Hello,

We rent out small drill rigs, access lifts and inspection machines, and we want one tracked base for all of them. What we need is a rubber track undercarriage, driven by oil from the machine on top, without deck or controls. We would take 200 a year.

It must carry 1,000 kg and turn on the spot. It should travel at about 4 km/h and climb a 30 degree bank fully loaded. It must also stand still on that bank when the oil supply is cut. Much of the work is on lawns, so please keep the average ground pressure under 40 kPa with the full load.

Our gates and trailers allow 1,050 mm of width and 1,500 mm of length. The base may be 350 mm high and weigh 280 kg. Leave at least 100 mm of clearance under the middle, and 450 mm free between the two sides for the machine's belly.

The machine's feet stand in two rows across the base, 545 mm apart. Each row carries half the load, and we weld or clamp the feet to bare steel. For each side the machine supplies 28 litres a minute, relieved at 18.5 MPa. Its hoses end in ISO 8434-1 couplings, 12L for the two working lines and 8L for the drain.

Customers aren't gentle. The bases work in mud, rain and rubble, and stones will get caught in the tracks. That mustn't break anything. Our yard staff must be able to set the track tension with ordinary yard tools, without taking the running gear apart.

The maker is a welding and machining shop. Its press brake can't close a deep channel.

Regards,
Fleet manager

---

**What the load and the bank ask for**

At the mass limit the loaded machine weighs 1,280 kg, or 12.6 kN.

- Bank: 12.6 × (sin 30° + 0.1 × cos 30°) = 7.4 kN of pull, with a tenth of the weight as rolling resistance.
- Ground: 12.56 kN / 40 kPa = 0.314 m² of track on the floor.
- Turning on the spot, with sideways friction of 0.6: 0.6 × 12.6 × 1.02 / 4 = 1.9 kN m. Over a 740 mm gauge that is 2.6 kN a track, or 3.2 kN with rolling resistance.

The pieces add up to about 255 kg. The loads on single pieces still use my first estimate of 230 kg, which is 2% low for the loaded machine: 1,230 kg, or 6.0 kN a side. A stone can put all of that on one roller. In a skid turn with one side's weight on its idler, the side load there is 0.6 × 6.0 = 3.6 kN.

**Choices that set the layout**

| Question | Taken | Rejected | Why it loses |
|---|---|---|---|
| Track length, 180 wide, 60 pitch | 48 links, 1,020 between axles | 42 links | gives 840; the ground pressure needs 872 |
| Sprocket | 14 teeth | 13 teeth | the track's guide horns would run at radius 86 and hit the drive's flange at 88 |
| Travel drive | piston motor with 1:34 planetary hub | slow motor straight on the sprocket | its brake must hold 420 N m on the bank, against 12 N m ahead of the reducer |
| Joining the sides | two tubes 80 × 80 × 5 | 10 mm deck plate over the same area | 30 kg against 14, and about six times the bending stress |
| Track tension | grease cylinder with recoil spring | threaded rod alone | nothing gives when a stone is caught |
| Side frame | bent angle and welded inner wall | folded channel | the brake can't close it |

Fourteen teeth make the base 310 high. The hub drives lie almost wholly within the tracks, which keeps the middle free.

**Pull, speed and brakes**

The pitch radius is 14 × 60 / 2π = 133.7 mm. A 10 ml motor at 14.2 MPa gives 22.6 N m. Through 1:34 at an efficiency of 0.85 that is 650 N m, or 4.9 kN a track and 9.7 kN for both. The relief pressure gives 850 N m, or 6.4 kN a track. At 79 rpm the track runs 79 × 0.84 m = 66 m/min, which is 4 km/h.

The 30 N m brake holds 30 × 34 / 0.1337 = 7.6 kN. Two of them share the 6.3 kN that pulls downhill. Each closes by spring when the pressure goes.

The drive sits by a 140 mm spigot in a 15 mm plate, on nine M10 screws. The housing behind it shields ports and hoses.

**A frame inside the track loop**

The frame lies between z = 70 and the upper run's horns at 251. Its outer wall and top are 6 mm, and its inner wall is 10 mm because it takes the crossbeams' end moments.

With the machine standing on two diagonal corners, each side passes 6.0 × 0.51 = 3.06 kN m into the beams. That makes 3.06 / 0.545 = 5.6 kN of shear in each, and 5.6 × 0.306 = 1.7 kN m at its ends. The payload adds 2.45 kN × 0.064 m = 0.16 kN m there. On a section modulus of 32.9 cm³ the 1.87 kN m make 57 MPa. At mid-span the payload alone gives 2.45 kN × 0.37 m = 0.91 kN m, 28 MPa.

**Letting a stone through**

In reverse the idler takes twice the track's pull: 9.7 kN at rated torque and 12.7 kN at peak. The spring (16 mm wire, 80 outside, 212 N/mm) is fitted 48 mm short, so it starts to give at 10.2 kN. A stone may push it 30 mm further, to 78 × 212 = 16.5 kN, which frees 60 mm of track. The grease in the 25 mm bore then stands at 16.5 kN / 491 mm² = 34 MPa.

The spring lies 25 mm above the idler's axle. On the axle's height its underside would be at z = 115, and the last roller's waist reaches 123. The yoke's guides carry the resulting couple, 16.5 × 25 = 413 N m.

**Wheels that live in mud**

The rollers are spools with 112 mm treads that run astride the horns. Rollers and idlers turn on fixed shafts, with sealed bearings, two-lip seals and flanged collars packed with grease. Each roller shaft has flats that bear on the tops of slots in the walls, so the weight doesn't go by friction.

The idler has the longer lever. Its side load gives 3.6 kN × 116 mm = 418 N m on bearings only 35 mm apart, or 11.9 kN each. Half the side's weight comes on top, which makes 14.9 kN on one of them. A 6307 bears about 19 kN static. In the same turn one upper guide of the yoke takes (6.0 kN + 418 N m / 47.75 mm) / 2 = 7.4 kN.

**Pieces and how they are made at 200 a year**

| Pieces | Material | Process and what it asks |
|---|---|---|
| Side frames, walls, guides, bulkheads, gussets, covers | S355 | laser; one bend in each side frame; tabs and slots locate the guides |
| Crossbeams, braces | S355 | sawn square |
| Drive plates | S355 | laser; seats and holes machined after welding, so distortion doesn't tilt the drives |
| Motor guards | S355 | laser-cut strip, rolled |
| Top skids | S235 | laser, four bends |
| Sprockets | 42CrMo4 | laser blank, milled, hardened |
| Idlers | 42CrMo4 | sand cast with drafted webs, turned, rib induction hardened |
| Rollers, collars | C45 | turned, hardened, ground |
| Wheel shafts | 42CrMo4 | turned, ground |
| Yokes | S355 | laser, milled and turned pieces, welded |
| Tension cylinders and rods | C45 | turned; rods ground and hard chromed |
| Recoil springs | spring steel | coiled hot, hardened, ends ground, preset |

Tracks, hub drives, bearings, seals, grease valves, hoses and screws are bought.

**Hoses past the first roller**

Two DN10 lines and one DN6 drain leave each drive under its cover. They pass a rubber grommet and run in a bow over the first roller to capped elbows behind the near crossbeam. The bow is the slack that they take up under pressure. The bends' inside radii are 66 and 51.5 mm, where the hoses allow 65 and 50.

**Building and servicing**

1. Weld each side, then join both with the crossbeams in a jig. Machine the drive seats, blast, mask the beams' tops and paint.
2. Compress each recoil spring in a press, fit its tie bolt and weld the cover in over the bolt's head. Add the idler and slide the set in from the idler end.
3. Fit drives, sprockets and hoses, then the rollers from below.
4. Fit skids and drive covers, lever the tracks on with the cylinders run back, and pump them taut.

In the yard, two M6 screws open a window for the grease gun and for a socket on the valve. Slacken the valve by one turn at most, as the grease behind it is under pressure.

**Check against the brief**

| Target | Verdict |
|---|---|
| 200 a year | not shown; no piece needs a press tool, but the hours per base must be added up with the maker |
| 1,000 kg | to be tested; the beams see 57 MPa, but the inner wall's bending round their ends must be worked out, and the welds there need a fatigue test |
| Width, length, height | met: 920, 1,330, 310 mm of 1,050, 1,500, 350 mm |
| 280 kg | about 255 kg by adding up the pieces; to be weighed |
| 40 kPa | met: 12.56 kN / 0.367 m² = 34 kPa |
| 100 mm under the middle | met: 122 mm under the beams |
| 450 mm between the sides | met: 525 mm between the covers' bolt heads |
| 4 km/h | met: 28 / 0.01 / 34 = 82 rpm before leakage, where 79 are needed |
| 30 degree bank | pull met, 9.7 against 7.4 kN; grip on wet ground, and tipping, which depends on the load's height, to be tested; the buyer must first give that height |
| Holding with the oil cut | met by the brakes; grip as above |
| Turning on the spot | met: 3.2 of 4.9 kN a track |
| Feet 545 mm apart, bare steel | met: the beams' tops are masked before painting, up to 20 mm from the end welds, which leaves 612 − 2 × 20 = 572 mm of bare steel on each; the tape stays on until the feet are fitted |
| 12L and 8L couplings, oil supply | met: two 12L elbows and one 8L a side; 18.5 MPa, where the drive bears 21 |
| Caught stones, mud | to be tested; the load once a stone has used up the 30 mm of recoil is to be worked out first |
| Tension with yard tools | met: a grease gun, and sockets of 10 and 14 mm |

Weak spots that are still open:

- Beside the tracks the drive housings hang 55 mm above the ground, where a rock can reach them. Whether the 8 mm guard and 4 mm cover bear the blow must be calculated.
- Peak torque in reverse pushes the spring back 12 mm. Either the buyer relieves reverse at 10.2 / 12.7 × 18.5 = 14.9 MPa, or the spring needs thicker wire and the grease cylinder a wider bore, as the grease would otherwise reach 12.7 / 10.2 × 34 = 42 MPa at full recoil, where the piston seal bears 40.
- The idler bearings have a static safety of only about 1.3 in a laden skid turn, and less with the track's pull. They need a larger size, in a larger hub.
- The same side load spreads the fork plate by an estimated 0.9 mm, still to be tested; if that proves true, the plate must be thicker.
- The spring sees 660 MPa of torsion at full recoil, so it must be ordered preset. Its tie bolt may only be turned in a press. Undone elsewhere, its 22 mm of thread lets go while the spring still pushes with (48 − 22) × 212 = 5.5 kN. So a 4 mm steel cover, welded into the spring guide's mouth, shuts the bolt's head in for good. The yard has to change a worn spring as a whole set, and must be told never to cut the cover out; a warning on it isn't in the model yet.
- The insides of the track and the drive's sizes are to be checked against the suppliers' drawings before release.

design.py (build123d, millimetres) builds the pieces and their assembly, and ends with product, the parts list, where each made piece names the folder of its shop programs. Its other words: bodies: what moves as one, the first standing still; joins: how the copies of a body hold; joints: a tree, each at 0 in the pose drawn; stops: copies that meet at the end of a range; couples: gears, screws, belts and cables; rolls: how it runs on the floor; springs: their two ends; cables: drawn only; order: each copy with the way it comes from, and how far; show: about six seconds of the product at work; along: threaded on before the wire is fixed; carries: the load of its use; yearly: how many are made in a year; spec: the ratings, loads, sizes and flows of such a product; drives: what moves each axis; tools: tool points with their payload. Part 1 of 2:

FILE: design.py
"""Rubber-track undercarriage: two 180 x 60 tracks, hydraulic hub drives, a welded frame with two crossbeams."""

import math
from functools import cache

from build123d import *


# x is across, y runs from the sprocket's axis to the idler, z is up.
# Within one side, u is measured outboard from the track's middle plane.
LEFT, RIGHT = SIDES = (-1, 1)
GAUGE = 740
AXLE_Z = 155  # sprocket and idler; also the radius over the tread

# Track, the stock size 180 x 60 x 48 with steel cores; radii are those round sprocket and idler
TRACK_W, PITCH, LINKS = 180, 60, 48
TEETH = 14
PITCH_R = TEETH * PITCH / (2 * math.pi)  # the line of the steel cords, which lie in cushion rubber over the cores' wings
CENTRES = (LINKS - TEETH) * PITCH / 2
BAND_IN, BAND_OUT, BAND_EDGE_W, BAND_EDGE_DROP = 118, 140, 24, 4  # both faces fall away toward the edges
LUG_W, LUG_DRAFT, LUG_ROOT = 38, 19, 9  # width at its root, which lies inside the band
LUG_START, LUG_APEX, LUG_SWEEP, LUG_STAGGER = 5, 47, 26, 7
CROWN_W, CROWN_DROP = 28, 9
STRIP_W, STRIP_H = 22, 5

# What stands out of the rubber of each forged core: the bare bar that the teeth pull on, and two guide horns
DRIVE_R, BAR_W, BAR_DRAFT, BAR_R = 116, 15, 8, 6  # heights count outward from the bar's face, at DRIVE_R
POCKET_W, POCKET_R = 24, 137  # between the bars, for the teeth
HORN_U, HORN_H, HORN_ROOT, HORN_BASE, HORN_DRAFT, HORN_CORNER = 20.5, 20, 5, (16, 34), 7, 3
HORN_R = DRIVE_R - HORN_H

# Frame
WALL, BEND_R = 6, 14
FRAME_W, FRAME_BOTTOM, FRAME_TOP = 120, 70, 230
FRAME_START, FRAME_END, NOSE = 160, 1050, 35
PLATE_T = 10  # inner wall, end plate, gussets and guides
INSIDE = FRAME_W / 2 - WALL
INNER_FACE = INSIDE + PLATE_T
SLOT_W, SLOT_START = 60, 866  # for the idler, which comes back 55 at most, as a slack track gives no recoil
BEAM, BEAM_WALL, BEAM_R, BEAM_Z, BEAM_Y = 80, 5, 10, 162, (297, 842)
BEAM_L = GAUGE - 2 * INNER_FACE
BEAM_VENT = 6  # lets the air out while the ends are welded, and water later
END_Y, END_LAND, END_TOP, END_CORNER = FRAME_START - PLATE_T, 6, 242, 8
# The horns' way through the frame. A stone lifts the band 33 at most, against the walls; the horns then reach 92
TUNNEL_W, TUNNEL_TOP = 76, 100
SKID_W, SKID_Y, SKID_TOP, SKID_FOOT, SKID_SLOPE, SKID_R, SKID_HOLES = 20, 450, 120, 52, 45, 8, 270
SKID_H = AXLE_Z + DRIVE_R - FRAME_TOP

# Drive housing and its cover
DRIVE_PLATE_T, DRIVE_PLATE_R = 15, 102
RECESS_D, RECESS = 179, 3  # the seat of the drive's flange
JIG_HOLE_D, JIG_HOLES = 11, [(80, 70), (80, -70)]  # pin the drive plate in line with the rollers for welding, and hold it for machining
PLATE_FACE = -FRAME_W / 2 + DRIVE_PLATE_T
DRIVE_FACE = PLATE_FACE - RECESS
GUARD_R, GUARD_W, GUARD_T, GUARD_TAPER = 100, 38, 8, 8
GUARD_LEG = (END_Y - GUARD_R * math.sin(math.radians(GUARD_TAPER))) / math.cos(math.radians(GUARD_TAPER))
COVER_T, COVER_CORNER = 4, 12
COVER_U = -FRAME_W / 2 - GUARD_W
COVER_HOLES = [(-83, 0), (112, 62), (112, -62)]
GUSSET_L, GUSSET_W, GUSSET_NOSE, GUSSET_Z = 56, 30, 4, (212, TUNNEL_TOP + PLATE_T / 2)
BRACE_W = 40  # backs the lower gusset, as the frame's top backs the upper one
BOSS_D, BOSS_CHAMFER, BOSS_THREAD, BOSS_DRILL = 16, 0.5, 12, 16
HOSE_SLOT_W, HOSE_SLOT_Y, HOSE_SLOT_R = 78, 75, 8  # open toward the end plate
TONGUE_Y, TONGUE_TIP, TONGUE_ROOT = 92, 16, 40  # in that slot, for one bolt; the working hoses pass on either side
GROMMET, GROMMET_U, GROMMET_WALL, GROMMET_LIP = (32, 72), -33, 3, 3

# Travel drive, sizes along u; assumed for the 1 t class, to be checked against the drawing of the unit that is ordered
SPIGOT_D, SPIGOT_PLAY, FLANGE_D, FLANGE_T, BOLT_CIRCLE, BOLTS = 140, 0.1, 176, 16, 160, 9
MOTOR_BACK, VALVE_D, VALVE_FRONT, VALVE_BACK = -64, 120, -52, -66
SPOOL_BOSS, SPOOL_Y = (16, 60, 22), -52
MOTOR_BORE, BRAKE_BORE, BRAKE_END, MOTOR_FRONT, BARREL_D, BARREL_END, MOTOR_SHAFT = 66, 84, -38, 12, 54, -14, 17
MOTOR_BEARING, MOTOR_BEARING_U = (17, 35, 10), (-62, 16)
HUB_BEARING, HUB_BEARING_U = (85, 120, 23), (-20, 7)
FACE_SEAL_D, FACE_SEAL_W, FACE_SEAL_U = (102, 128), 8.5, -29
NUT_U, NUT_T, HUB_END, HUB_LID_T = 30, 7, 87, 8
MODULE, RING, SUNS, PLANETS, MESH_GAP, PIN_D = 1.5, 82, (14, 20), 3, 0.3, 16
STAGE_U, STAGE_W = (67, 44), (11, 16)
RATIO = (1 + RING / SUNS[0]) * (1 + RING / SUNS[1]) - 1
PLANET_TEETH = [(RING - sun) / 2 for sun in SUNS]
PLANET_ORBIT = [MODULE * (RING + sun) / 4 for sun in SUNS]

# Sprocket: its teeth reach the cord line, and its roots carry the steel bars
SPROCKET_T, SPROCKET_R, GAP_W, FLANK, ROOT_R, TIP_R = 20, 134, 18, 18, 6.5, 6

# Rollers: spools whose two treads run on the smooth band, astride the horns
ROLLER_D, ROLLER_W, ROLLER_EDGE, ROLLER_Y = 112, 100, 2, (275, 510, 745)
WAIST_D, WAIST_W, WAIST_MOUTH, WAIST_R = 60, 54, 61, 3
ROLLER_Z = AXLE_Z - BAND_IN + ROLLER_D / 2
SHAFT_SLOTS = [(y, FRAME_BOTTOM) for y in ROLLER_Y]
SHAFT_FLAT, SHAFT_SLOT_PLAY, SHAFT_SLOT_LEAD, SHAFT_SLOT_R = 9, 0.2, 3, 4  # the flat, from the axis, bears on the top of a slot in each wall

# Idler: cast steel; its hardened rib runs on the bars, between the horns
RIB_TIP, RIB_FOOT = 22, 27
IDLER_RIM_W, IDLER_RIM_R, IDLER_RIM_T = 48, HORN_R - 0.5, 11
IDLER_HUB_D, IDLER_HUB_W, IDLER_WEB, IDLER_DRAFT, IDLER_FILLET = 102, 77, 14, 3, 4
IDLER_HOLES, IDLER_HOLE_D, IDLER_HOLE_CIRCLE = 4, 19, 137

# Yoke and its guides. The guides stand by tabs in slots of the walls and are plug welded from outside, so no bead lies on a sliding face
YOKE_PLAY = 1.5  # above, below and at each side
ARM_T, ARM_H, ARM_L, ARM_NOSE, ARM_R, ARM_SLOT, ARM_BEVEL = 12, 52, 130, 30, 10, 24, 5
YOKE_W, YOKE_T = 2 * (INSIDE - YOKE_PLAY), 20
YOKE_Y = CENTRES - ARM_L - YOKE_T
GUIDE_W, GUIDE_START = 11, 830
GUIDE_Z = [AXLE_Z + way * (ARM_H / 2 + YOKE_PLAY + PLATE_T / 2) for way in (-1, 1)]
TAB_L, TAB_H, TAB_PLAY, TAB_Y = 25, 4, 0.25, (850, 935, 1020)
TAB_SLOT = (TAB_L + 2 * TAB_PLAY, PLATE_T + 2 * TAB_PLAY)
TABS = [(y, GUIDE_Z[0]) for y in TAB_Y[1:]] + [(y, GUIDE_Z[1]) for y in TAB_Y]
FORK_START, FORK_THROAT, FORK_NECK = 803, 876, 922  # the fork plate's prongs narrow to the guides' width where the idler's hub passes

# Both wheels turn on fixed shafts: sealed bearings against a shoulder, two-lip seals against the next, and collars whose flanges shield the seals
COLLAR_PRESS, SEAT_PRESS = 0.04, 0.02  # the outer rings turn under the load, so their seats are N7 and their clearance C3
END_PLAY = 0.3  # the wheel's shoulders stand so much closer than the shaft's, so that clamping the inner rings doesn't load the balls
SEAT_R, BEARING_CORNER = 0.8, 1  # the seats' corners are rounded for the quench, within the bearings' own
FIT_PLAY = 0.5  # a roller with its collars goes in between the welded, painted walls with this play; its screws then draw the walls up
SHAFT_END, SHAFT_SET_BACK, SHIELD_GAP = 4.5, 0.5, 0.5
# bearing, seal: bore, outside, width; ring: the inner ring's outside; seat, face: u of the bearing's inner and the collar's outer face
# shoulder, abutment: on the shaft and in the wheel; screw: size, depth of its thread and of its core hole
ROLLER = dict(bearing=(25, 52, 15), seal=(35, 55, 7), ring=33.6, seat=24.5, shoulder=31, abutment=46, width=ROLLER_W, face=INSIDE - FIT_PLAY / 2, screw=(12, 28, 34))
IDLER = dict(bearing=(35, 80, 21), seal=(45, 85, 8), ring=49.5, seat=7, shoulder=44, abutment=71, width=IDLER_HUB_W, face=YOKE_W / 2 - ARM_T, screw=(8, 22, 27), spigot=ARM_SLOT - 0.2)

# Tensioner: a grease cylinder inside the recoil spring
TENSION_Z, TENSION_TRAVEL, RECOIL = 180, 55, 30  # full recoil frees 60 of track, which lets it ride over the teeth
# 212 N/mm: 10.2 kN fitted, above the 9.7 kN that rated torque puts on the idler astern; 16.6 kN at full recoil
# Coiled hot, hardened, ground at its ends and preset: 660 MPa of torsion at full recoil, of the 750 that it bears
SPRING_D, SPRING_WIRE, SPRING_COILS, SPRING_FREE, SPRING_L = 80, 16, 12, 342, 294
CORE_D, CORE_FLANGE_D, CORE_PLAY = 44, 56, 0.25  # cylinder and guide, which the spring lies on
SEAT_T = 12
SEAT_Y = YOKE_Y - SPRING_L - SEAT_T
TIE_D, TIE_L, TIE_SIZE, TIE_THREAD, TIE_HEAD = 20, 40, 16, 22, (30, 14)  # ISO 7379
CUP_L, CUP_FLANGE_T, CUP_BORE = 100, 5, 32  # the spring guide; its end meets the cylinder at full recoil
TIE_COVER, TIE_COVER_SEAT = (35.5, 4), (36, 7)  # diameter and thickness, and its seat in the guide's mouth, which leaves 3 for the weld
CYLINDER_HEAD, CYLINDER_BORE, CYLINDER_DEPTH, CYLINDER_THREAD, CYLINDER_DRILL = 12, 25, 124, 26, 33
CYLINDER_L = CYLINDER_HEAD + SEAT_T + SPRING_L - CUP_L - RECOIL
CYLINDER_Y = SEAT_Y - CYLINDER_HEAD
WIPER_D, WIPER_W, SEAL_GROOVE_D, SEAL_GROOVE_W, SEAL_BEAD = 35, 7, 17, 6.3, (18.5, 4)  # ISO 6195 and ISO 5597; the seal snaps over a bead on the rod's tip
ROD_D, ROD_L, ROD_HEAD, ROD_SPIGOT, ROD_PASSAGE, ROD_DOG_HOLE = CYLINDER_BORE - 0.1, 120, (36, 30), (20, 15), 12, 6
ROD_Y, ROD_TIP = CYLINDER_Y - TENSION_TRAVEL - ROD_HEAD[1], ROD_HEAD[1] + ROD_L
ROD_SEAL_AT = ROD_TIP - SEAL_BEAD[1] - SEAL_GROOVE_W
VALVE_AT, VALVE_THREAD = 17, 9  # the grease valve, from the back of the rod's head
PASSAGE_DEPTH = ROD_TIP - VALVE_AT + ROD_PASSAGE / 2
BULKHEAD_T, BULKHEAD_BOTTOM, BULKHEAD_HOLE = ROD_SPIGOT[1], 152, ROD_SPIGOT[0] + 0.5
WINDOW_D, WINDOW_Y = 30, ROD_Y + VALVE_AT  # for the grease gun, and the valve's socket spanner
HATCH, HATCH_R, HATCH_HOLES = (114, 44), 12, 90

# Hose fittings: DN10 with G3/8 and ISO 8434-1 12L, DN6 with G1/4 and 8L
# pad: u of the port's face; eye: the banjo's diameter and height, seals included; bend: radius on the hose's centre line, and y of its first corner, past the drive's bolts
WORK = dict(hose=18, bore=9, port=16.66, pad=-68, eye=(28, 21), hex=22, head=7, ferrule=(23, 36), thread=18, nut=24, hole=18.5, bend=(75, 95))
DRAIN = dict(hose=13, bore=5, port=13.16, pad=-72, eye=(24, 18), hex=19, head=6, ferrule=(17, 30), thread=14, nut=19, hole=14.5, bend=(58, 105))
PORT_L, PORT_PITCH_G, BANJO_NECK, STUB_L, BULKHEAD_NUT_T, CAP_L, ELBOW_RISE, ELBOW_LEG = 12, 1.337, 20, 28, 6, 15, 22, 26
HOSE_U, HOSE_PITCH, HOSE_CLIMB = -INSIDE + ELBOW_RISE, 21, 31  # behind the grommet the hoses climb over the first roller
HOSE_TURN, HOSE_LEAD = (-38, 138), 25  # corners of their way: u and y before the grommet, and the distance from the elbow's ferrule
HOSE_BOWS = [(-10, 225, 0), (-20, 250, 10), (0, 260, 20)]  # u, y and rise of each bow, the slack that a hose takes up as it shortens under pressure
# Each line from the top down: its kind, its port about the drive's axis, and its place in the inner wall
LINES = [(line, port, (y, AXLE_Z + HOSE_CLIMB + level * HOSE_PITCH))
         for line, port, y, level in ((WORK, (-18, 30), 366, 1), (DRAIN, (-28, 0), 396, 0), (WORK, (-18, -30), 426, -1))]

# Clearance holes to ISO 273
M6_HOLE, M8_HOLE, M10_HOLE, M8_SINK, WASHER = 6.6, 9, 11, 17.9, (13, 35, 5)
TAP_DRILL = {6: 5, 8: 6.8, 10: 8.5, 12: 10.2, 16: 14}

BASE = (Align.CENTER, Align.CENTER, Align.MIN)
HANGING = (Align.CENTER, Align.CENTER, Align.MAX)


def tan(degrees):
    return math.tan(math.radians(degrees))


def both_sides(half):
    """A closed outline from its half at positive first coordinates."""
    return half + [(-a, b) for a, b in reversed(half) if a]


def both_ends(half):
    """A turned section from its half at positive z."""
    return half + [(r, -z) for r, z in reversed(half) if z]


def turned(section):
    with BuildPart() as part:
        with BuildSketch(Plane.XZ):
            Polygon(*section, align=None)
        revolve(axis=Axis.Z)
    return part.part


def ring(bore, outside, start, end):
    return turned([(bore / 2, start), (outside / 2, start), (outside / 2, end), (bore / 2, end)])


def hexagon(across_flats, start, end):
    """A hexagon along z, its corners turned off at 30 degrees."""
    r, corner = across_flats / 2, across_flats / math.sqrt(3)
    drop = (corner - r + 0.1) * tan(30)
    with BuildPart() as part:
        with BuildSketch(Plane.XY.offset(start)):
            RegularPolygon(r, 6, major_radius=False)
        extrude(amount=end - start)
        add(turned([(0, start), (r - 0.05, start), (corner + 0.05, start + drop), (corner + 0.05, end - drop), (r - 0.05, end), (0, end)]), mode=Mode.INTERSECT)
    return part.part


def bolt_circle():
    return PolarLocations(BOLT_CIRCLE / 2, BOLTS)


# ---------------------------------------------------------------- track (bought)


def on_track(s):
    """The place on the bars' face, z outward, at s along the pitch line from the top of the sprocket."""
    s, bend = s % (LINKS * PITCH), math.pi * PITCH_R
    if s <= CENTRES:
        y, angle = s, 0
    elif s <= CENTRES + bend:
        y, angle = CENTRES, (s - CENTRES) / PITCH_R
    elif s <= 2 * CENTRES + bend:
        y, angle = 2 * CENTRES + bend - s, math.pi
    else:
        y, angle = 0, (s - 2 * CENTRES) / PITCH_R
    return Pos(0, y, 0) * Rot(-math.degrees(angle), 0, 0) * Pos(0, 0, DRIVE_R)


def link_places(shift=0):
    return [on_track((k + 0.5) * PITCH + shift) for k in range(LINKS)]


def loop(inner, outer, width):
    """A band round sprocket and idler; with no inner radius, all that it encloses."""
    with BuildPart() as part:
        with BuildSketch(Plane.YZ), Locations((CENTRES / 2, 0)):
            SlotCenterToCenter(CENTRES, 2 * outer)
            if inner:
                SlotCenterToCenter(CENTRES, 2 * inner, mode=Mode.SUBTRACT)
        extrude(amount=width / 2, both=True)
    return part.part


def loop_with_edges(radius, width, drop):
    """All that the band encloses at that radius, its two edges chamfered."""
    with BuildPart() as body:
        add(loop(0, radius, TRACK_W))
        for edge_face in body.faces().filter_by(Axis.X):
            chamfer(edge_face.edges(), drop, width, reference=edge_face)
    return body.part


def core():
    """The bar and horns of one steel core."""
    rise = POCKET_R - DRIVE_R + 1
    with BuildPart() as horn:
        with BuildSketch():
            Rectangle(*HORN_BASE)
        extrude(amount=HORN_ROOT + HORN_H, taper=HORN_DRAFT)
        fillet(horn.edges().filter_by_position(Axis.Z, 1, HORN_H), HORN_CORNER)
    with BuildPart() as part:
        with BuildSketch(Plane.YZ) as section:
            Polygon(*both_sides([(BAR_W / 2, 0), (BAR_W / 2 + rise * tan(BAR_DRAFT), rise)]), align=None)
            fillet(section.vertices().group_by(Axis.Y)[0], BAR_R)
        extrude(amount=HORN_U, both=True)
        with Locations(Pos(0, 0, HORN_ROOT) * Rot(180, 0, 0)), GridLocations(2 * HORN_U, 0, 2, 1):
            add(horn.part)
    return part.part


@cache
def make_track():
    """Bars and horns are bare, hardened steel; they are drawn in one piece with the rubber that hides wings and cords"""
    root, steel = BAND_OUT - LUG_ROOT, core()
    spine = [(x, (LUG_APEX / 2 - abs(x - LUG_APEX)) * tan(LUG_SWEEP)) for x in (LUG_START, LUG_APEX, TRACK_W / 2 + LUG_W / 2)]
    with BuildPart() as lug:
        with BuildSketch(Plane.XY.offset(root - DRIVE_R)):
            Polygon(*[(x, y - LUG_W / 2) for x, y in spine], *[(x, y + LUG_W / 2) for x, y in reversed(spine)], align=None)
        extrude(amount=AXLE_Z + 2 - root, taper=LUG_DRAFT)
    with BuildPart() as band:
        add(loop_with_edges(BAND_OUT, BAND_EDGE_W, BAND_EDGE_DROP))
        add(loop(0, BAND_IN, TRACK_W), mode=Mode.SUBTRACT)
        for edge_face in band.faces().filter_by(Axis.X):
            chamfer(edge_face.inner_wires()[0].edges(), BAND_EDGE_DROP, BAND_EDGE_W, reference=edge_face)
    crown, strip, pockets = loop_with_edges(AXLE_Z, CROWN_W, CROWN_DROP), loop(root, BAND_OUT + STRIP_H, STRIP_W), loop(0, POCKET_R, POCKET_W)
    with BuildPart() as track:
        with Locations(*link_places(LUG_STAGGER), *[place * Rot(0, 0, 180) for place in link_places(-LUG_STAGGER)]):  # the two rows make one zigzag
            add(lug.part)
        add(crown, mode=Mode.INTERSECT)
        add(band.part)
        add(strip)
        add(pockets, mode=Mode.SUBTRACT)
        with Locations(*link_places()):
            add(steel)
    return track.part


# ---------------------------------------------------------------- welded frame


def wall_outline(top):
    return [(FRAME_START, top), (FRAME_START, FRAME_BOTTOM), (FRAME_END - NOSE, FRAME_BOTTOM), (FRAME_END, FRAME_BOTTOM + NOSE), (FRAME_END, top)]


def shaft_slot():
    """The seat of a roller's shaft, upward from the wall's lower edge."""
    half = ROLLER["bearing"][0] / 2 + SHAFT_SLOT_PLAY
    with BuildSketch() as slot:
        Polygon(*both_sides([(half + SHAFT_SLOT_LEAD, 0), (half, SHAFT_SLOT_LEAD), (half, ROLLER_Z + SHAFT_FLAT - FRAME_BOTTOM)]), align=None)
        fillet(slot.vertices().group_by(Axis.Y)[-1], SHAFT_SLOT_R)
    return slot.sketch


def side_frame():
    """The right side's top and outer wall, from the middle of the track at the floor under the sprocket."""
    slot = shaft_slot()
    with BuildPart() as frame:
        with BuildSketch(Plane.XZ.offset(-FRAME_START)):
            for inset, mode in ((0, Mode.ADD), (WALL, Mode.SUBTRACT)):
                with BuildSketch(mode=mode) as section:
                    with Locations((-INSIDE, FRAME_BOTTOM)):
                        Rectangle(FRAME_W - WALL - inset, FRAME_TOP - FRAME_BOTTOM - inset, align=Align.MIN)
                    fillet(section.vertices().group_by(Axis.Y)[-1].sort_by(Axis.X)[-1], BEND_R + WALL - inset)
        extrude(amount=FRAME_START - FRAME_END)
        with BuildSketch(Plane.YZ):
            Polygon(*wall_outline(FRAME_TOP), align=None)
            with Locations(*SHAFT_SLOTS):
                add(slot, mode=Mode.SUBTRACT)
            with Locations(*TABS):
                Rectangle(*TAB_SLOT, mode=Mode.SUBTRACT)
            with Locations((WINDOW_Y, TENSION_Z)):
                Circle(WINDOW_D / 2, mode=Mode.SUBTRACT)
                with GridLocations(HATCH_HOLES, 0, 2, 1):
                    Circle(6 / 2, mode=Mode.SUBTRACT)
        extrude(amount=FRAME_W, both=True, mode=Mode.INTERSECT)
        with BuildSketch(Plane.XY.offset(FRAME_TOP)):
            with Locations((0, FRAME_END)):
                SlotOverall(2 * (FRAME_END - SLOT_START), SLOT_W, rotation=90)
            with Locations((0, SKID_Y)), GridLocations(0, SKID_HOLES, 1, 2):
                Circle(6 / 2)
        extrude(amount=-WALL, mode=Mode.SUBTRACT)
    return frame.part


def make_inner_wall():  # a plate of its own, as the brake can't close so deep a channel
    """Welded to the side frame's top; thicker than the rest, as it takes the crossbeams' moments."""
    slot = shaft_slot()
    with BuildPart() as wall:
        with BuildSketch() as outline:
            Polygon(*wall_outline(FRAME_TOP + END_LAND), align=None)
            fillet(outline.vertices().group_by(Axis.X)[-1].sort_by(Axis.Y)[-1], END_LAND)
            with Locations(*SHAFT_SLOTS):
                add(slot, mode=Mode.SUBTRACT)
            with Locations(*TABS):
                Rectangle(*TAB_SLOT, mode=Mode.SUBTRACT)
            for line, _, at in LINES:
                with Locations(at):
                    Circle(line["hole"] / 2, mode=Mode.SUBTRACT)
        extrude(amount=PLATE_T / 2, both=True)
    return wall.part


def make_right_side_frame():
    return side_frame()


def make_left_side_frame():
    return mirror(side_frame(), Plane.YZ)


def make_crossbeam():
    with BuildPart() as beam:
        with BuildSketch(Plane.YZ):
            RectangleRounded(BEAM, BEAM, BEAM_R)
            RectangleRounded(BEAM - 2 * BEAM_WALL, BEAM - 2 * BEAM_WALL, BEAM_R - BEAM_WALL, mode=Mode.SUBTRACT)
        extrude(amount=BEAM_L / 2, both=True)
        with BuildSketch():
            Circle(BEAM_VENT / 2)
        extrude(amount=-BEAM, mode=Mode.SUBTRACT)
    return beam.part


def make_end_plate():
    """Cut away over the horns of the lower run, and kept under the frame's top where those of the upper run pass."""
    outer, top, step = FRAME_W / 2 + END_LAND, FRAME_TOP - WALL / 2, PLATE_FACE + END_LAND
    with BuildPart() as plate:
        with BuildSketch() as outline:
            Polygon((COVER_U, FRAME_BOTTOM), (outer, FRAME_BOTTOM), (outer, top), (step + END_LAND, top), (step, END_TOP), (COVER_U, END_TOP), align=None)
            fillet(outline.vertices().group_by(Axis.X)[-1], END_CORNER)
            with Locations((0, TUNNEL_TOP)):
                RectangleRounded(TUNNEL_W, TUNNEL_TOP, END_CORNER, align=(Align.CENTER, Align.MAX), mode=Mode.SUBTRACT)
            with Locations((GROMMET_U, AXLE_Z)):
                SlotOverall(GROMMET[1], GROMMET[0], rotation=90, mode=Mode.SUBTRACT)
        extrude(amount=PLATE_T / 2, both=True)
    return plate.part


def make_bulkhead():
    with BuildPart() as plate:
        with BuildSketch() as outline:
            Polygon(*both_sides([(INSIDE, BULKHEAD_BOTTOM - TENSION_Z), (INSIDE, FRAME_TOP - WALL - TENSION_Z)]), align=None)
            chamfer(outline.vertices().group_by(Axis.Y)[-1], BEND_R)
            Circle(BULKHEAD_HOLE / 2, mode=Mode.SUBTRACT)
        extrude(amount=BULKHEAD_T)
        with BuildSketch(Plane.XZ), Locations((0, BULKHEAD_T / 2)):  # for the rod's set screw, from below
            Circle(8 / 2)
        extrude(amount=TENSION_Z - BULKHEAD_BOTTOM, mode=Mode.SUBTRACT)
    return plate.part


def make_yoke_guide():
    """An upper guide; the wall lies at x = 0."""
    with BuildPart() as bar:
        with BuildSketch():
            with Locations((0, GUIDE_START)):
                Rectangle(GUIDE_W, FRAME_END - GUIDE_START, align=(Align.MAX, Align.MIN))
            with Locations(*[(TAB_H / 2, y) for y in TAB_Y]):
                Rectangle(TAB_H, TAB_L)
        extrude(amount=PLATE_T / 2, both=True)
    return bar.part


def make_fork_plate():
    """Both lower guides in one: it ties the walls behind the idler, and stiffens them against its side load."""
    with BuildPart() as plate:
        with BuildSketch():
            with Locations((0, FORK_START)):
                Rectangle(2 * INSIDE, FRAME_END - FORK_START, align=(Align.CENTER, Align.MIN))
            with Locations(*[(0, y) for y in TAB_Y[1:]]):
                Rectangle(2 * (INSIDE + TAB_H), TAB_L)
            Polygon(*both_sides([(SLOT_W / 2, FORK_THROAT), (INSIDE - GUIDE_W, FORK_NECK), (INSIDE - GUIDE_W, FRAME_END)]), align=None, mode=Mode.SUBTRACT)
            with Locations((0, FORK_THROAT)):
                Circle(SLOT_W / 2, mode=Mode.SUBTRACT)
        extrude(amount=PLATE_T / 2, both=True)
    return plate.part


def make_gusset():
    """From the corner between drive plate (along -x) and end plate (along y)."""
    with BuildPart() as gusset:
        with BuildSketch():
            Polygon((-GUSSET_L, 0), (-PLATE_T / 2, 0), (0, PLATE_T / 2), (0, GUSSET_W), (-GUSSET_NOSE, GUSSET_W), (-GUSSET_L, GUSSET_NOSE), align=None)
        extrude(amount=PLATE_T / 2, both=True)
    return gusset.part


def make_brace():
    with BuildPart() as bar:
        Box(2 * INSIDE, BRACE_W, PLATE_T)
    return bar.part


def housing_outline(r):
    """Round about the sprocket's axis, and tapering toward the end plate."""
    touch = Vector(r, 0).rotate(Axis.Z, 90 - GUARD_TAPER)
    end = touch.Y - (END_Y - touch.X) * tan(GUARD_TAPER)
    with BuildSketch() as outline:
        with BuildLine():
            ThreePointArc(touch, (-r, 0), (touch.X, -touch.Y))
            Polyline((touch.X, -touch.Y), (END_Y, -end), (END_Y, end), touch)
        make_face()
    return outline.sketch


def make_drive_plate():
    """Seat, recess and bolt holes are machined once the frame is welded."""
    outline = housing_outline(DRIVE_PLATE_R)
    half = [(TONGUE_Y, TONGUE_TIP / 2), (HOSE_SLOT_Y, TONGUE_ROOT / 2), (HOSE_SLOT_Y, HOSE_SLOT_W / 2), (END_Y + HOSE_SLOT_R, HOSE_SLOT_W / 2)]
    with BuildSketch() as slot:
        Polygon(*both_ends(half)[::-1], align=None)
        fillet(slot.vertices(), HOSE_SLOT_R)
    with BuildPart() as plate:
        with BuildSketch():
            add(outline)
            Circle(SPIGOT_D / 2, mode=Mode.SUBTRACT)  # H8 seat of the drive's spigot
            with bolt_circle():
                Circle(M10_HOLE / 2, mode=Mode.SUBTRACT)
            with Locations(*JIG_HOLES):
                Circle(JIG_HOLE_D / 2, mode=Mode.SUBTRACT)
            add(slot.sketch, mode=Mode.SUBTRACT)
        extrude(amount=DRIVE_PLATE_T)
        with Locations((0, 0, DRIVE_PLATE_T)):
            Hole(RECESS_D / 2, RECESS)
        chamfer([e for e in plate.edges().filter_by(GeomType.CIRCLE) if abs(e.radius - SPIGOT_D / 2) < 0.01 and e.arc_center.Z > 1], 1)
    return plate.part


def make_motor_guard():
    with BuildPart() as guard:
        with BuildSketch():
            with BuildLine():
                bow = CenterArc((0, 0), GUARD_R - GUARD_T / 2, 90 - GUARD_TAPER, 180 + 2 * GUARD_TAPER)
                PolarLine(bow @ 0, GUARD_LEG, -GUARD_TAPER)
                PolarLine(bow @ 1, GUARD_LEG, GUARD_TAPER)
            trace(line_width=GUARD_T)
        extrude(amount=GUARD_W, dir=(0, 0, 1))
    return guard.part


def make_cover_boss():
    with BuildPart() as boss:
        Cylinder(BOSS_D / 2, GUARD_W, align=BASE)
        chamfer(boss.edges().filter_by(GeomType.CIRCLE), BOSS_CHAMFER)
        with Locations((0, 0, GUARD_W)):
            Hole(8 / 2, BOSS_THREAD)
            add(drilled(TAP_DRILL[8], BOSS_DRILL), mode=Mode.SUBTRACT)
    return boss.part


def drilled(d, depth):
    """What a drill of 140 degrees takes out, downward from z = 0."""
    return turned([(0, 0), (0, -depth - d / 2 * tan(20)), (d / 2, -depth), (d / 2, 0)])


def make_drive_cover():
    outline = housing_outline(GUARD_R)
    with BuildPart() as cover:
        with BuildSketch() as plate:
            add(outline)
            fillet(plate.vertices().group_by(Axis.X)[-1], COVER_CORNER)
            with Locations(*COVER_HOLES):
                Circle(M8_HOLE / 2, mode=Mode.SUBTRACT)
        extrude(amount=COVER_T)
    return cover.part


def make_access_cover():
    with BuildPart() as cover:
        with BuildSketch():
            RectangleRounded(*HATCH, HATCH_R)
            with GridLocations(HATCH_HOLES, 0, 2, 1):
                Circle(M6_HOLE / 2, mode=Mode.SUBTRACT)
        extrude(amount=WALL)
    return cover.part


def make_top_skid():
    """Carries the upper run on its bars, between the horns."""
    knee = SKID_TOP / 2 + (SKID_H - WALL) / tan(SKID_SLOPE)
    with BuildPart() as skid:
        with BuildSketch(Plane.XZ):
            with BuildLine():
                half = [(SKID_TOP / 2, SKID_H - WALL / 2), (knee, WALL / 2), (knee + SKID_FOOT, WALL / 2)]
                FilletPolyline(*[(-x, z) for x, z in reversed(half)], *half, radius=SKID_R + WALL / 2)
            trace(line_width=WALL)
        extrude(amount=SKID_W / 2, both=True)
        with GridLocations(SKID_HOLES, 0, 2, 1):
            Hole(M6_HOLE / 2)
    return skid.part


# ---------------------------------------------------------------- sprocket, rollers, idler


def sprocket_outline():
    out = SPROCKET_R + TIP_R
    mouth = GAP_W / 2 + (out - DRIVE_R) * tan(FLANK)
    with BuildSketch() as gap:
        Polygon((DRIVE_R, -GAP_W / 2), (out, -mouth), (out, mouth), (DRIVE_R, GAP_W / 2), align=None)
        fillet(gap.vertices().group_by(Axis.X)[0], ROOT_R)
    with BuildSketch() as outline:
        Circle(SPROCKET_R)
        with PolarLocations(0, TEETH):
            add(gap.sketch, mode=Mode.SUBTRACT)
        fillet([v for v in outline.vertices() if abs(math.hypot(v.X, v.Y) - SPROCKET_R) < 0.01], TIP_R)
    return outline.sketch


def make_sprocket():
    outline = sprocket_outline()
    with BuildPart() as sprocket:
        extrude(outline, amount=SPROCKET_T / 2, both=True)
        Hole(SPIGOT_D / 2)  # H8 pilot on the drive's hub
        chamfer([e for e in sprocket.edges().filter_by(GeomType.CIRCLE).group_by(Axis.Z)[-1] if abs(e.radius - SPIGOT_D / 2) < 0.01], 1)
        with bolt_circle():
            Hole(M10_HOLE / 2)
    return sprocket.part


def bearing_end(wheel):
    return wheel["seat"] + wheel["bearing"][2]


def seal_u(wheel):
    return bearing_end(wheel) + SHIELD_GAP


def seat_d(wheel):
    return wheel["bearing"][1] - SEAT_PRESS


def shoulder_u(wheel):
    return wheel["seat"] - END_PLAY / 2


def seat_corners(section, wheel):
    return [v for v in section.vertices() if abs(v.X - seat_d(wheel) / 2) < 0.01 and abs(abs(v.Y) - shoulder_u(wheel)) < 0.01]


def wheel_bore(wheel):
    """Half of the stepped bore, from its middle to its mouth: shoulder, bearing seat, lead-in, seal seat, lead-in."""
    r, seal, step, end = seat_d(wheel) / 2, wheel["seal"][1] / 2, seal_u(wheel), wheel["width"] / 2
    return [(wheel["abutment"] / 2, shoulder_u(wheel)), (r, shoulder_u(wheel)), (r, step - 0.5), (r + 0.5, step), (seal, step), (seal, end - 1), (seal + 1, end)]


def roller_rim():
    """Half of the roller's outside, from its end face over the tread to the waist."""
    r, end = ROLLER_D / 2, ROLLER_W / 2
    return [(r - ROLLER_EDGE, end), (r, end - ROLLER_EDGE), (r, WAIST_MOUTH / 2 + 1), (r - 1, WAIST_MOUTH / 2), (WAIST_D / 2, WAIST_W / 2)]


def roller_section():
    with BuildSketch() as section:
        Polygon(*both_ends(wheel_bore(ROLLER) + roller_rim()), align=None)
        fillet([v for v in section.vertices() if abs(v.X - WAIST_D / 2) < 0.01], WAIST_R)
        fillet(seat_corners(section, ROLLER), SEAT_R)
    return section.sketch


def make_bottom_roller():
    section = roller_section()
    with BuildPart() as roller:
        with BuildSketch(Plane.XZ):
            add(section)
        revolve(axis=Axis.Z)
    return roller.part


def idler_web():
    """Half of the cast recess between hub and rim, from the hub's end to the rim's face."""
    hub, rim = IDLER_HUB_D / 2, IDLER_RIM_R - IDLER_RIM_T
    return [(hub, IDLER_HUB_W / 2), (hub + (IDLER_HUB_W - IDLER_WEB) / 2 * tan(IDLER_DRAFT), IDLER_WEB / 2),
            (rim - (IDLER_RIM_W - IDLER_WEB) / 2 * tan(IDLER_DRAFT), IDLER_WEB / 2), (rim, IDLER_RIM_W / 2)]


def idler_rim():
    """Half of the turned rim, from its face to the centre rib."""
    end = IDLER_RIM_W / 2
    return [(IDLER_RIM_R - 1, end), (IDLER_RIM_R, end - 1), (IDLER_RIM_R, RIB_FOOT / 2), (DRIVE_R, RIB_TIP / 2)]


def idler_blank(section):
    """A wheel of that half section, with the web's fillets and cored holes."""
    hole = turned(both_ends([(0, IDLER_WEB), (IDLER_HOLE_D / 2 + IDLER_WEB * tan(IDLER_DRAFT), IDLER_WEB), (IDLER_HOLE_D / 2, 0)]))
    with BuildPart() as wheel:
        with BuildSketch(Plane.XZ) as half:
            Polygon(*both_ends(section), align=None)
            fillet([v for v in half.vertices() if abs(abs(v.Y) - IDLER_WEB / 2) < 0.01 and v.X > IDLER_HUB_D / 2], IDLER_FILLET)
            if corners := seat_corners(half, IDLER):
                fillet(corners, SEAT_R)
        revolve(axis=Axis.Z)
        with PolarLocations(IDLER_HOLE_CIRCLE / 2, IDLER_HOLES, start_angle=45):
            add(hole, mode=Mode.SUBTRACT)
    return wheel.part


def make_idler():
    return idler_blank(wheel_bore(IDLER) + idler_web() + idler_rim())


def shaft_end(wheel):
    return wheel["face"] + SHAFT_END


def shaft_side(wheel):
    """Half of a shaft's outside, from its end to the shoulder; the idler's has a spigot for the yoke."""
    r, end, neck = wheel["bearing"][0] / 2, shaft_end(wheel), wheel["face"] - SHAFT_SET_BACK
    tip = wheel.get("spigot", 2 * r) / 2
    spigot = [(tip, neck), (r - 1, neck), (r, neck - 1)] if tip < r else []
    return [(tip - 0.5, end), (tip, end - 0.5), *spigot, (r, wheel["seat"]), (wheel["shoulder"] / 2, wheel["seat"])]


def wheel_shaft(wheel):
    size, thread_depth, drill_depth = wheel["screw"]
    body, pilot = turned(both_ends([(0, shaft_end(wheel)), *shaft_side(wheel)])), drilled(TAP_DRILL[size], drill_depth)
    with BuildPart() as shaft:
        add(body)
        with Locations(*[Rot(turn, 0, 0) * Pos(0, 0, shaft_end(wheel)) for turn in (0, 180)]):
            Cylinder(size / 2, thread_depth, align=HANGING, mode=Mode.SUBTRACT)
            add(pilot, mode=Mode.SUBTRACT)
    return shaft.part


def collar_section(wheel):
    """From the nose, which holds the bearing's inner ring and leads into the seal, to the flange that shields the seal."""
    bore, r, flange = (wheel["bearing"][0] - COLLAR_PRESS) / 2, wheel["seal"][0] / 2, wheel["seal"][1] / 2 - SHIELD_GAP
    length, sleeve = wheel["face"] - bearing_end(wheel), wheel["seal"][2] + 2 * SHIELD_GAP
    return [(bore, 0.5), (bore + 0.5, 0), (r - 1.2, 0), (r, 2), (r, sleeve), (flange, sleeve), (flange, length - 1), (flange - 1, length), (bore, length)]


def make_roller_shaft():
    blank, neck = wheel_shaft(ROLLER), ROLLER["face"] - SHAFT_SET_BACK
    with BuildPart() as shaft:
        add(blank)
        with Locations(*[Rot(0, turn, 0) * Pos(0, SHAFT_FLAT, neck) for turn in (0, 180)]):
            Box(*[ROLLER["bearing"][0]] * 3, align=(Align.CENTER, Align.MIN, Align.MIN), mode=Mode.SUBTRACT)
    return shaft.part


def make_idler_shaft():
    return wheel_shaft(IDLER)


def make_roller_collar():
    return turned(collar_section(ROLLER))


def make_idler_collar():
    return turned(collar_section(IDLER))


def inner_ring(wheel):
    return ring(wheel["bearing"][0], wheel["ring"], 0, wheel["bearing"][2])


def outer_ring(wheel):
    bore, r, w = (wheel["ring"] + 0.6) / 2, wheel["bearing"][1] / 2, wheel["bearing"][2]
    return turned([(bore, 0), (r - BEARING_CORNER, 0), (r, BEARING_CORNER), (r, w - BEARING_CORNER), (r - BEARING_CORNER, w), (bore, w)])


def shaft_seal(wheel):
    """With its sealing lip and, outside, its dust lip."""
    lip, r, w = wheel["seal"][0] / 2, wheel["seal"][1] / 2, wheel["seal"][2]
    return turned([(r, 0), (r, w), (lip, w), (lip, w - 0.8), (lip + 1, w - 2), (lip, 3), (lip, 2), (lip + 2.5, 1), (lip + 2.5, w - 2), (r - 2, w - 2), (r - 2, 0)])


# ---------------------------------------------------------------- yoke and tensioner


def make_yoke_plate():
    """About the spring's axis; its ears run between the guides."""
    with BuildPart() as plate:
        with BuildSketch():
            with Locations((0, AXLE_Z - TENSION_Z)):
                Rectangle(YOKE_W, ARM_H)
            Circle(SPRING_D / 2)
            Circle(CORE_D / 2 + CORE_PLAY, mode=Mode.SUBTRACT)
        extrude(amount=YOKE_T)
    return plate.part


def arm_outline():
    with BuildSketch() as outline:
        with Locations((-ARM_L, 0)):
            Rectangle(ARM_L + ARM_NOSE, ARM_H, align=(Align.MIN, Align.CENTER))
        fillet(outline.vertices().group_by(Axis.X)[-1], ARM_R)
    return outline.sketch


def make_yoke_arm():
    """The track presses the shaft's spigot into the end of the slot in its inner face, z = 0. The weld in its bevel is dressed flush."""
    outline = arm_outline()
    with BuildPart() as arm:
        extrude(outline, amount=ARM_T)
        chamfer(arm.edges().filter_by(Axis.Y).group_by(Axis.X)[0].sort_by(Axis.Z)[-1], ARM_BEVEL)
        with BuildSketch():
            SlotCenterPoint((ARM_NOSE, 0), (0, 0), ARM_SLOT)
        extrude(amount=SHAFT_END + SHAFT_SET_BACK, mode=Mode.SUBTRACT)
        with Locations((0, 0, ARM_T)):
            CounterSinkHole(M8_HOLE / 2, M8_SINK / 2, counter_sink_angle=90)
    return arm.part


def guide_section():
    """From the floor's hole round the outside to the bore; z = 0 is the end that meets the cylinder."""
    r, flange, bore, hole, neck = CORE_D / 2, CORE_FLANGE_D / 2, CUP_BORE / 2, TIE_D / 2 + CORE_PLAY, CUP_L + YOKE_T
    cover, end = TIE_COVER_SEAT[0] / 2, neck + CUP_FLANGE_T
    step = end - TIE_COVER_SEAT[1]
    return [(hole, 0), (r - 2, 0), (r, 2), (r, neck), (flange, neck), (flange, end), (cover, end), (cover, step), (bore, step), (bore, TIE_L - RECOIL), (hole, TIE_L - RECOIL)]


def make_spring_guide():
    """The tie bolt's head bears on its floor, and holds the spring's preload."""
    return turned(guide_section())


def make_tie_cover():
    """Welded into the spring guide's mouth, so that no key reaches the tie bolt while the spring is loaded."""
    return ring(0, TIE_COVER[0], 0, TIE_COVER[1])


def make_spring_seat():
    return ring(CORE_D + 2 * CORE_PLAY, SPRING_D, 0, SEAT_T)


def make_recoil_spring():
    return ring(SPRING_D - 2 * SPRING_WIRE, SPRING_D, 0, SPRING_L)


def cylinder_side():
    """The outside, from the nose to the head; z = 0 is the mouth."""
    r = CORE_D / 2
    return [(r - 2, CYLINDER_L), (r, CYLINDER_L - 2), (r, CYLINDER_HEAD), (CORE_FLANGE_D / 2, CYLINDER_HEAD)]


def cylinder_mouth():
    """Lead-in, the wiper's seat, and the lead-in for the piston seal."""
    seat, r = WIPER_D / 2, CYLINDER_BORE / 2
    return [(seat + 0.5, 0), (seat, 0.5), (seat, WIPER_W), (r + 1, WIPER_W), (r, WIPER_W + 3)]


def make_tension_cylinder():
    body = turned([(0, CYLINDER_L), *cylinder_side(), (CORE_FLANGE_D / 2, 1), (CORE_FLANGE_D / 2 - 1, 0), *cylinder_mouth(), (0, WIPER_W + 3)])
    bore, pilot = drilled(CYLINDER_BORE, CYLINDER_DEPTH), drilled(TAP_DRILL[TIE_SIZE], CYLINDER_DRILL)
    with BuildPart() as cylinder:
        add(body)
        with Locations(Rot(180, 0, 0)):
            add(bore, mode=Mode.SUBTRACT)
        with Locations((0, 0, CYLINDER_L)):
            Cylinder(TIE_SIZE / 2, CYLINDER_THREAD, align=HANGING, mode=Mode.SUBTRACT)
            add(pilot, mode=Mode.SUBTRACT)
    return cylinder.part


def rod_side():
    """The outside, from the bead on the tip to the spigot; z = 0 bears on the bulkhead."""
    bead, r, head, spigot = SEAL_BEAD[0] / 2, ROD_D / 2, ROD_HEAD[0] / 2, ROD_SPIGOT[0] / 2
    return [(bead - 1, ROD_TIP), (bead, ROD_TIP - 3), (bead, ROD_SEAL_AT), (r, ROD_SEAL_AT), (r, ROD_HEAD[1]), (head, ROD_HEAD[1]),
            (head, 0), (spigot, 0), (spigot, 2 - ROD_SPIGOT[1]), (spigot - 2, -ROD_SPIGOT[1])]


def make_tension_rod():
    """Grease goes from the valve in its head, along its middle, into the cylinder."""
    body, passage = turned([(0, ROD_TIP), *rod_side(), (0, -ROD_SPIGOT[1])]), drilled(ROD_PASSAGE, PASSAGE_DEPTH)
    groove = ring(SEAL_GROOVE_D, ROD_D, ROD_SEAL_AT, ROD_SEAL_AT + SEAL_GROOVE_W)
    with BuildPart() as rod:
        add(body)
        add(groove, mode=Mode.SUBTRACT)
        with Locations((0, 0, ROD_TIP)):
            add(passage, mode=Mode.SUBTRACT)
        with BuildSketch(Plane.YZ), Locations((0, VALVE_AT)):
            Circle(10 / 2)
        extrude(amount=ROD_HEAD[0], mode=Mode.SUBTRACT)
        with BuildSketch(Plane.XZ), Locations((0, -ROD_SPIGOT[1] / 2)):  # the set screw's dog keeps the valve toward the window
            Circle(ROD_DOG_HOLE / 2)
        extrude(amount=ROD_SPIGOT[0], both=True, mode=Mode.SUBTRACT)
    return rod.part


def make_piston_seal():
    """A U-cup, its lips toward +z and spread as they are before fitting."""
    inner, outer, width, spread = SEAL_GROOVE_D / 2, CYLINDER_BORE / 2, SEAL_GROOVE_W - 0.6, 0.3
    return turned([(inner, 0), (outer, 0), (outer + spread, width), (outer - 1, width), ((inner + outer) / 2, width / 2), (inner + 1, width), (inner - spread, width)])


def make_rod_wiper():
    """In a steel case; its lip is at z = 0."""
    lip, r = ROD_D / 2, WIPER_D / 2
    return turned([(lip, 0), (lip + 1, 0), (lip + 2.5, 3), (r - 1, 3), (r - 1, 0.5), (r, 0.5), (r, WIPER_W), (lip + 0.5, WIPER_W)])


def make_grease_valve():
    """A check valve with a nipple; slackened by a turn, it lets the grease out."""
    nipple = turned([(0, 14), (4, 14), (2.6, 20), (2.6, 22), (3.25, 23), (3.25, 25), (2, 27), (0, 27)])
    parts = [hexagon(14, 0, 14), shank(10, VALVE_THREAD), nipple]
    with BuildPart() as valve:
        add(parts)
        Hole(2 / 2)
    return valve.part


# ---------------------------------------------------------------- travel drive (bought), z along u

HUB_FACE = -SPROCKET_T / 2
PIN_BASE = NUT_U + NUT_T


def planet_places(stage):
    return PolarLocations(PLANET_ORBIT[stage], PLANETS).local_locations


def gear_d(teeth):
    return MODULE * teeth - MESH_GAP


def make_drive_carrier():
    """Fixed part: flange, motor housing, spindle and the pins of the second stage."""
    spigot, spindle, seat = (SPIGOT_D - SPIGOT_PLAY) / 2, HUB_BEARING[0] / 2, MOTOR_BEARING[1] / 2
    front, pocket, head = DRIVE_FACE + FLANGE_T, FACE_SEAL_U - FACE_SEAL_W, STAGE_U[1] - 0.2
    body = turned([(VALVE_D / 2, MOTOR_BACK), (spigot - 1, MOTOR_BACK), (spigot, MOTOR_BACK + 1), (spigot, DRIVE_FACE), (FLANGE_D / 2, DRIVE_FACE), (FLANGE_D / 2, front),
                   (FACE_SEAL_D[1] / 2, front), (FACE_SEAL_D[1] / 2, pocket), (spindle + 7, pocket), (spindle + 7, HUB_BEARING_U[0]), (spindle, HUB_BEARING_U[0]),
                   (spindle, PIN_BASE), (spindle + 6, PIN_BASE), (spindle + 6, head), (seat - 4, head), (seat - 4, MOTOR_BEARING_U[1] + MOTOR_BEARING[2]),
                   (seat, MOTOR_BEARING_U[1] + MOTOR_BEARING[2]), (seat, MOTOR_FRONT), (MOTOR_BORE / 2, MOTOR_FRONT), (MOTOR_BORE / 2, BRAKE_END), (BRAKE_BORE / 2, BRAKE_END),
                   (BRAKE_BORE / 2, VALVE_FRONT), (VALVE_D / 2, VALVE_FRONT)])
    with BuildPart() as carrier:
        add(body)
        with bolt_circle():
            Hole(10 / 2)
        with Locations((0, 0, head)), PolarLocations(PLANET_ORBIT[1], PLANETS):
            Cylinder(PIN_D / 2, STAGE_W[1] + 0.2, align=BASE)
    return carrier.part


def make_valve_block():
    """The motor's back, with the counterbalance valve's boss and the three ports, which face the cover."""
    with BuildPart() as block:
        with BuildSketch(Plane.XY.offset(VALVE_BACK)):
            Circle(VALVE_D / 2)
        extrude(amount=VALVE_FRONT - VALVE_BACK)
        with BuildSketch(Plane.XY.offset(MOTOR_BACK - 0.5)), Locations((SPOOL_Y, 0)):
            RectangleRounded(*SPOOL_BOSS[:2], 3)
        extrude(amount=-SPOOL_BOSS[2])
        for line, port, _ in LINES:
            with Locations((*port, line["pad"])):
                Cylinder(line["eye"][0] / 2 - 1, VALVE_BACK - line["pad"], align=BASE)
                Cylinder(line["port"] / 2, PORT_L + 2, align=BASE, mode=Mode.SUBTRACT)
        with Locations((0, 0, VALVE_FRONT)):
            Hole(MOTOR_BEARING[1] / 2, MOTOR_BEARING[2])
    return block.part


def make_motor_rotor():
    """Cylinder barrel with its seven pistons, shaft, and the first sun."""
    r, sun, start = MOTOR_SHAFT / 2, gear_d(SUNS[0]) / 2, MOTOR_BEARING_U[0] + 1
    body = turned([(0, start), (r, start), (r, VALVE_FRONT + 0.2), (BARREL_D / 2, VALVE_FRONT + 0.2), (BARREL_D / 2, BARREL_END), (r, BARREL_END),
                   (r, STAGE_U[0]), (sun, STAGE_U[0]), (sun, STAGE_U[0] + STAGE_W[0]), (0, STAGE_U[0] + STAGE_W[0])])
    with BuildPart() as rotor:
        add(body)
        with Locations((0, 0, BARREL_END)), PolarLocations(19, 7):
            Cylinder(12 / 2, 6, align=BASE)
    return rotor.part


def make_swash_plate():
    blank = ring(MOTOR_SHAFT + 3, MOTOR_BORE, BARREL_END + 6.5, MOTOR_FRONT)
    with BuildPart() as plate:
        add(blank)
        split(bisect_by=Plane(Pos(0, 0, BARREL_END + 15.5) * Rot(15, 0, 0)), keep=Keep.TOP)
    return plate.part


def make_parking_brake():
    """Springs, release piston and discs, round the barrel."""
    return ring(BARREL_D + 1, BRAKE_BORE, VALVE_FRONT, BRAKE_END)


def make_motor_bearing():
    return ring(MOTOR_BEARING[0] + 0.1, MOTOR_BEARING[1], 0, MOTOR_BEARING[2])


def make_hub_bearing_cone():
    bore, outside, width = HUB_BEARING
    return turned([(bore / 2, 0), (outside / 2 - 3.2, 0), (outside / 2 - 8.2, width), (bore / 2, width)])


def make_hub_bearing_cup():
    _, outside, width = HUB_BEARING
    return turned([(outside / 2 - 3, 0), (outside / 2, 0), (outside / 2, width), (outside / 2 - 8, width)])


def make_hub_nut():
    return ring(HUB_BEARING[0], HUB_BEARING[0] + 20, NUT_U, PIN_BASE)


def make_face_seal():
    """One lapped ring with the rubber ring that loads it."""
    bore, outside = FACE_SEAL_D[0] / 2, FACE_SEAL_D[1] / 2
    return turned([(bore, 0.5), (outside - 6, 0.5), (outside - 6, 0), (outside - 2, 0), (outside - 2, 2), (outside - 5, 2), (outside, 4), (outside, FACE_SEAL_W), (bore, FACE_SEAL_W)])


def make_drive_hub():
    """Turning part: sprocket flange, bearing seats and ring gear."""
    r, seat, back = (SPIGOT_D - SPIGOT_PLAY) / 2, HUB_BEARING[1] / 2, HUB_FACE - FLANGE_T
    skirt, gear, between = DRIVE_FACE + FLANGE_T + 1, (MODULE * RING + MESH_GAP) / 2, HUB_BEARING_U[0] + HUB_BEARING[2]
    body = turned([(FACE_SEAL_D[1] / 2, skirt), (r + 2, skirt), (r + 2, back), (FLANGE_D / 2, back), (FLANGE_D / 2, HUB_FACE), (r, HUB_FACE), (r, -HUB_FACE + 2), (r - 0.5, -HUB_FACE + 4),
                   (r - 0.5, HUB_END - 2), (r - 2.5, HUB_END), (gear, HUB_END), (gear, NUT_U), (seat, NUT_U), (seat, HUB_BEARING_U[1]), (seat - 5, HUB_BEARING_U[1]),
                   (seat - 5, between), (seat, between), (seat, HUB_BEARING_U[0]), (FACE_SEAL_D[1] / 2, HUB_BEARING_U[0])])
    with BuildPart() as hub:
        add(body)
        with bolt_circle():
            Hole(10 / 2)
    return hub.part


def make_hub_lid():
    """With the filler and level plugs of the gear oil."""
    with BuildPart() as lid:
        with Locations((0, 0, HUB_END)):
            Cylinder((MODULE * RING + MESH_GAP) / 2, HUB_LID_T, align=HANGING)
            with PolarLocations(44, 2, start_angle=90):
                Cylinder(9, 2, align=BASE)
        with Locations((0, 0, HUB_END - HUB_LID_T)):  # thrust button of the first sun
            Cylinder(gear_d(SUNS[0]) / 2, 0.8, align=HANGING)
        with BuildSketch(Plane.XY.offset(HUB_END + 2)), PolarLocations(44, 2, start_angle=90):
            RegularPolygon(3, 6, major_radius=False)
        extrude(amount=-6, mode=Mode.SUBTRACT)
    return lid.part

def make_planet_carrier():
    """Carries the first planets; its boss is the second sun."""
    bore, sun, disc, top = MOTOR_SHAFT / 2 + 0.05, gear_d(SUNS[1]) / 2, STAGE_U[1] + STAGE_W[1] + 0.2, STAGE_U[0] - 0.2
    body = turned([(bore, STAGE_U[1]), (sun, STAGE_U[1]), (sun, disc), (PLANET_ORBIT[0] + 11, disc), (PLANET_ORBIT[0] + 11, top), (bore, top)])
    with BuildPart() as carrier:
        add(body)
        with Locations((0, 0, top)), PolarLocations(PLANET_ORBIT[0], PLANETS):
            Cylinder(PIN_D / 2, STAGE_W[0] + 0.2, align=BASE)
    return carrier.part


def planet(stage):
    return ring(PIN_D + 0.1, gear_d(PLANET_TEETH[stage]), STAGE_U[stage], STAGE_U[stage] + STAGE_W[stage])


# ---------------------------------------------------------------- hose fittings and fasteners (bought)


def hose_end(line):
    """A banjo with its two bonded seals, standing on z = 0; the hose's crimped ferrule points to +x."""
    (d, height), (ferrule, length) = line["eye"], line["ferrule"]
    eye = turned([(0, 0), (d / 2 - 2, 0), (d / 2 - 2, 2), (d / 2, 5), (d / 2, height - 5), (d / 2 - 2, height - 2), (d / 2 - 2, height), (0, height)])
    tail = turned([(0, 0), (line["bore"] / 2 + 2, 0), (line["bore"] / 2 + 2, BANJO_NECK), (ferrule / 2, BANJO_NECK), (ferrule / 2, BANJO_NECK + length), (0, BANJO_NECK + length)])
    gallery = ring(0, d - 5, 4, height - 4)
    with BuildPart() as end:
        add(eye)
        with Locations(Pos(0, 0, height / 2) * Rot(0, 90, 0)):
            add(tail)
            Cylinder(line["bore"] / 2, BANJO_NECK + length, align=BASE, mode=Mode.SUBTRACT)
        Hole(line["port"] / 2 + 0.1)
        add(gallery, mode=Mode.SUBTRACT)
    return end.part


def banjo_bolt(line):
    height = line["eye"][1]
    blank = hex_bolt(line["port"], height + PORT_L, line["hex"], line["head"])
    with BuildPart() as bolt:
        add(blank)
        with Locations((0, 0, -4)):
            Cylinder(line["bore"] / 2 + 0.5, height + PORT_L, align=HANGING, mode=Mode.SUBTRACT)
        with Locations((0, 0, -height / 2)):
            Cylinder(line["bore"] / 2 - 0.5, 2 * line["port"], rotation=(0, 90, 0), mode=Mode.SUBTRACT)
    return bolt.part


def bulkhead_elbow(line):
    """Its stub points to -z, through the wall; the hose's nut and ferrule point to -x."""
    stub, flange = ring(0, line["thread"], -STUB_L, ELBOW_RISE), hexagon(line["nut"], 0, BULKHEAD_NUT_T)
    leg = [ring(0, line["thread"], 0, ELBOW_LEG), hexagon(line["hex"], ELBOW_LEG - 12, ELBOW_LEG), ring(0, line["ferrule"][0], ELBOW_LEG, ELBOW_LEG + line["ferrule"][1])]
    bore = ring(0, line["bore"], 0, ELBOW_LEG + line["ferrule"][1])
    with BuildPart() as elbow:
        add([stub, flange])
        with Locations((0, 0, ELBOW_RISE)):
            Box(line["thread"] + 1, line["thread"] + 1, line["thread"] + 1)
            with Locations(Rot(0, -90, 0)):
                add(leg)
                add(bore, mode=Mode.SUBTRACT)
            Cylinder(line["bore"] / 2 - 0.5, ELBOW_RISE + STUB_L, align=HANGING, mode=Mode.SUBTRACT)
    return elbow.part


def nut(d, across_flats, height, closed=0):
    blank = hexagon(across_flats, 0, height)
    with BuildPart() as part:
        add(blank)
        Cylinder(d / 2, height - closed, align=BASE, mode=Mode.SUBTRACT)
    return part.part


def make_grommet():
    with BuildPart() as grommet:
        for grow, half, mode in ((GROMMET_LIP, PLATE_T / 2 + GROMMET_WALL, Mode.ADD), (-GROMMET_WALL, PLATE_T, Mode.SUBTRACT)):
            with BuildSketch():
                SlotOverall(GROMMET[1] + 2 * grow, GROMMET[0] + 2 * grow, rotation=90)
            extrude(amount=half, both=True, mode=mode)
        with BuildSketch():
            Rectangle(2 * GROMMET[0], 2 * GROMMET[1])
            SlotOverall(GROMMET[1], GROMMET[0], rotation=90, mode=Mode.SUBTRACT)
        extrude(amount=PLATE_T / 2, both=True, mode=Mode.SUBTRACT)
    return grommet.part


def shank(d, length, start=0):
    return turned([(0, start), (0, -length), (d / 2 - 0.6, -length), (d / 2, 0.6 - length), (d / 2, start)])


def hex_bolt(d, length, across_flats, head):
    parts = [hexagon(across_flats, 0, head), shank(d, length)]
    with BuildPart() as bolt:
        add(parts)
    return bolt.part


def socket_screw(head, d, length, key, depth, start=0):
    """head: its section, from the axis on top round to the shank."""
    parts = [turned([*head, (0, start)]), shank(d, length, start)]
    with BuildPart() as screw:
        add(parts)
        with BuildSketch(Plane.XY.offset(head[0][1])):
            RegularPolygon(key / 2, 6, major_radius=False)
        extrude(amount=-depth, mode=Mode.SUBTRACT)
    return screw.part


def cap_screw(length):
    return socket_screw([(0, 10), (7.1, 10), (8, 9), (8, 0)], 10, length, 8, 5.5)


def make_idler_screw():
    sunk = (M8_SINK - 8) / 2
    return socket_screw([(0, 0), (M8_SINK / 2, 0), (4, -sunk)], 8, 25, 5, 3, -sunk)


def make_tie_bolt():
    d, head = TIE_HEAD
    return socket_screw([(0, head), (d / 2 - 1, head), (d / 2, head - 1), (d / 2, 0), (TIE_D / 2, 0), (TIE_D / 2, -TIE_L)], TIE_SIZE, TIE_L + TIE_THREAD, 10, 8, -TIE_L)


def make_rod_screw():
    """A set screw with a dog point; z = 0 is the shoulder behind the dog."""
    return socket_screw([(0, 16), (3.4, 16), (4, 15.4), (4, 0)], 5.5, 4, 4, 4)
